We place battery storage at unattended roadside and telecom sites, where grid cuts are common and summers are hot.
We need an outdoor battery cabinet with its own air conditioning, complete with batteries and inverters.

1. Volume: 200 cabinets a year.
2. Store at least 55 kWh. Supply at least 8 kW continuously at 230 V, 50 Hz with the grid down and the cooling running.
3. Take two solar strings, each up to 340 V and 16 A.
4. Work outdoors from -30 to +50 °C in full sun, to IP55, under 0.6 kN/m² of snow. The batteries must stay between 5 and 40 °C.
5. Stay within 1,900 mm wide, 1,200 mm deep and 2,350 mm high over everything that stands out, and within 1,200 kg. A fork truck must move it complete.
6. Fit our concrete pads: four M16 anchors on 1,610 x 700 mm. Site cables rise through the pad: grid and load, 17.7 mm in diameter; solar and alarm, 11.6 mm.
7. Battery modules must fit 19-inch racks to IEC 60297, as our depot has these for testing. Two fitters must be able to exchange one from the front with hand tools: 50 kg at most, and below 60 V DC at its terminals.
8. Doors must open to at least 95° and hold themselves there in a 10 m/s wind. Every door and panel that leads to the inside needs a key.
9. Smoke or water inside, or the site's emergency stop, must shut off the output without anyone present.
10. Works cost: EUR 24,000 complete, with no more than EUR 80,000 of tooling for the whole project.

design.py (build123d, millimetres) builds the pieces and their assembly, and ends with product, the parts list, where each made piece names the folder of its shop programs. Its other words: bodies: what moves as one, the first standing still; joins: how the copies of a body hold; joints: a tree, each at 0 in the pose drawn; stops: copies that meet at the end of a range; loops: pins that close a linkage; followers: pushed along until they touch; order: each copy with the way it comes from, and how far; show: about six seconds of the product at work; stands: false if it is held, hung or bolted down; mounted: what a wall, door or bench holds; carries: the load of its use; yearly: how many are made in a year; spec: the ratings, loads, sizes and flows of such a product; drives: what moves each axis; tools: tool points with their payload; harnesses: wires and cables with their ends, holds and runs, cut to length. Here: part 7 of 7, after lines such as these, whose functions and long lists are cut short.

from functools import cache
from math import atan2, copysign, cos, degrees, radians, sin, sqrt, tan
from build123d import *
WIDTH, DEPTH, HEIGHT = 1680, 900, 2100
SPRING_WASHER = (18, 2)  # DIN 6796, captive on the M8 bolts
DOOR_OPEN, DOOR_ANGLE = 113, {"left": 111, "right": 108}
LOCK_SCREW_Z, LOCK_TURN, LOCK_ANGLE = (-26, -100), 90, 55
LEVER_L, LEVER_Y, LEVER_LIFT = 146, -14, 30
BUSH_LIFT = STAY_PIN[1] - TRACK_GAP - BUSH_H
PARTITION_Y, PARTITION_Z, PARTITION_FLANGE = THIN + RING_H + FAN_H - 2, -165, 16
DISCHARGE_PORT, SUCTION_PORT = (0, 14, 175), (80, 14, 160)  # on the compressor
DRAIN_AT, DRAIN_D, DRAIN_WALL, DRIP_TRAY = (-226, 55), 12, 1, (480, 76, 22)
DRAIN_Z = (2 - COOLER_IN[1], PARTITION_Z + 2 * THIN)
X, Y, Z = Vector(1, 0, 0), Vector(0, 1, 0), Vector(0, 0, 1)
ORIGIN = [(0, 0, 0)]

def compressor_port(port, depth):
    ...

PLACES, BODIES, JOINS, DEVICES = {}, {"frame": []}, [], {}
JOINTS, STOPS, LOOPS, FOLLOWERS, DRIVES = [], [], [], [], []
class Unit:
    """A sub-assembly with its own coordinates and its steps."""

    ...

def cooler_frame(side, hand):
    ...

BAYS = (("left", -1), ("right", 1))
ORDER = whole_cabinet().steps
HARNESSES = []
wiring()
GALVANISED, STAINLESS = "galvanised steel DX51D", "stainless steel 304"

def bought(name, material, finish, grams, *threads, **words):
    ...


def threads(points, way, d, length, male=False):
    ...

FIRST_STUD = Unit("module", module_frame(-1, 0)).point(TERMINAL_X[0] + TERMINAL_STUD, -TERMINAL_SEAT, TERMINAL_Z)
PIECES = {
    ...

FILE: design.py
    "Stay screw": bought("shoulder screw DIN 923 M5 x 12, steel 5.8, zinc plated, with locking patch", "steel", "zinc steel", 6.5, threads(ORIGIN, -Z, 5, 7, True)),
    "Stay pivot screw": bought("shoulder screw DIN 923 M5 x 6, steel 5.8, zinc plated, with locking patch", "steel", "zinc steel", 4.7, threads(ORIGIN, -Z, 5, 7, True)),
    "Rod screw": bought("shoulder screw DIN 923 M5 x 12 with locking patch", STAINLESS, "stainless steel", 6.5, threads(ORIGIN, -Z, 5, 7, True)),
    **{f"Screw {size}": {"bought": f"ISO7045 {size}"} for size in ("M3x6", "M4x8", "M4x12")},
    **{f"Screw {size}": {"bought": f"ISO7045 {size}", "finish": "stainless steel"} for size in ("M6x8", "M6x12")},
    **{f"Patch screw {size}": {"bought": f"ISO7045 {size} with locking patch", "finish": "stainless steel"} for size in ("M4x8", "M6x8", "M6x12")},
    **{f"Bolt M8x{n}": bought(f"hexagon bolt M8 x {n}, 8.8, with captive conical washer", "steel", "zinc steel", grams, threads(ORIGIN, -Z, 8, n - SPRING_WASHER[1], True)) for n, grams in ((12, 13), (20, 16))},
    "Patch bolt M4x8": {"bought": "ISO4017 M4x8 with locking patch", "finish": "stainless steel"},
    "Bolt M12x20": {"bought": "ISO4017 M12x20"},
    "Standoff M3x14": {"bought": "STANDOFF M3x14"},
    "Earth screw": {"bought": "ISO7045 M6x8 with locking teeth under the head", "finish": "stainless steel"},
    "Inverter earth screw": {"bought": "ISO7045 M6x8 with locking teeth under the head", "finish": "stainless steel"},
    "Cooler earth screw": {"bought": "ISO7045 M4x8 with locking teeth under the head", "finish": "stainless steel"},
    **{f"Bonding screw {size}": {"bought": f"ISO7045 {size} with paint-cutting teeth under the head"} for size in ("M3x6", "M4x8", "M6x8")},
    "Tapping screw": {"bought": "TAPPING 4.2x9.5 with paint-cutting teeth under the head"},  # they earth chassis, face and cover to the partition
    "Fan screw": {"bought": "TAPPING 4.8x13", "finish": "stainless steel"},
}


def show():
    keyed = ("rear lock", "front plinth lock", "rear plinth lock")
    poses, times = [{f"{side} {joint}": 0 for side, _ in BAYS for joint in ("door", "lock", "lever", "catch", *keyed)}], []
    for side, _ in BAYS:
        for joint, value, seconds in (("lock", LOCK_ANGLE - LOCK_TURN, 0.1), ("catch", BUSH_LIFT, 0.1), ("door", DOOR_ANGLE[side], 0.8), ("lock", LOCK_ANGLE, 0.25), ("lever", LEVER_LIFT, 0.15)):
            poses.append(poses[-1] | {f"{side} {joint}": value} | {f"{side} {panel}": LOCK_TURN for panel in keyed})
            times.append(seconds)
    fans = {drive["joint"]: 1080 for drive in DRIVES}
    shutting = [{"move": pose, "seconds": seconds} for pose, seconds in zip(poses[1:], times)]
    opening = [{"move": pose | fans, "seconds": seconds} for pose, seconds in zip(poses, times)][::-1]
    return [*shutting, {"move": poses[-1] | fans, "seconds": 1, "steady": True}, *opening]


def flows(side, hand):
    """Refrigerant from the compressor through both coils and back, and condensate out of the tray."""
    at = Unit(side, cooler_frame(side, hand)).point
    return [
        {"of": "refrigerant R134a", "bar": 28, "in": at(*compressor_port(DISCHARGE_PORT, 0)), "out": at(*compressor_port(SUCTION_PORT, 0)), "bore": 1},
        {"of": "water", "bar": 0, "in": at(*DRAIN_AT, PARTITION_Z), "out": at(*DRAIN_AT, DRAIN_Z[0] + 2), "bore": 8},
    ]


product = {
    "name": "Outdoor battery cabinet with door-mounted air conditioners",
    "yearly": 200,
    "pieces": PIECES,
    "bodies": BODIES,
    "joins": JOINS,
    "joints": JOINTS,
    "stops": STOPS,
    "loops": LOOPS,
    "followers": FOLLOWERS,
    "drives": DRIVES,
    "harnesses": HARNESSES,
    "order": ORDER,
    "stands": False,
    "mounted": ["Plinth side-1", "Plinth side-2"],
    "carries": [{"on": ["Roof cap-1"], "newtons": 1200}],  # snow
    "show": show(),
    "spec": {
        "size": [None, None, HEIGHT],
        "grams": 1000000,
        "volts": 230,
        "amps": 43.5,  # from both inverters; the coolers take up to 5 A of it
        "hz": 50,
        "ka": 6,
        "watts": 10000,
        "watts_lost": 750,
        "cooling": "two door air conditioners, 1000 W each",
        "flows": [flow for side, s in BAYS for flow in flows(side, -s)],
        "hot": {f"Cabinet heater-{number}": 160 for number in (1, 2)},
        "ip": 55,
        "use": "outdoor",
        "celsius": [-40, 55],
        "mates": [["Module front-1", "rack 19"], ["DIN rail-1", "DIN rail"], ["AC breaker-1", "DIN foot"], ["Plus terminal-1", "stud M8", FIRST_STUD, [0, -1, 0]], ["Earth stud-1", "stud M6"], ["Cable gland-1", "gland M32"]],
        "swap": {"pull": [0, -1, 0], "grip": "Module handle-1", "release": "four ear screws, once the cables are off the terminals", "live": False, "tools": True},
    },
}
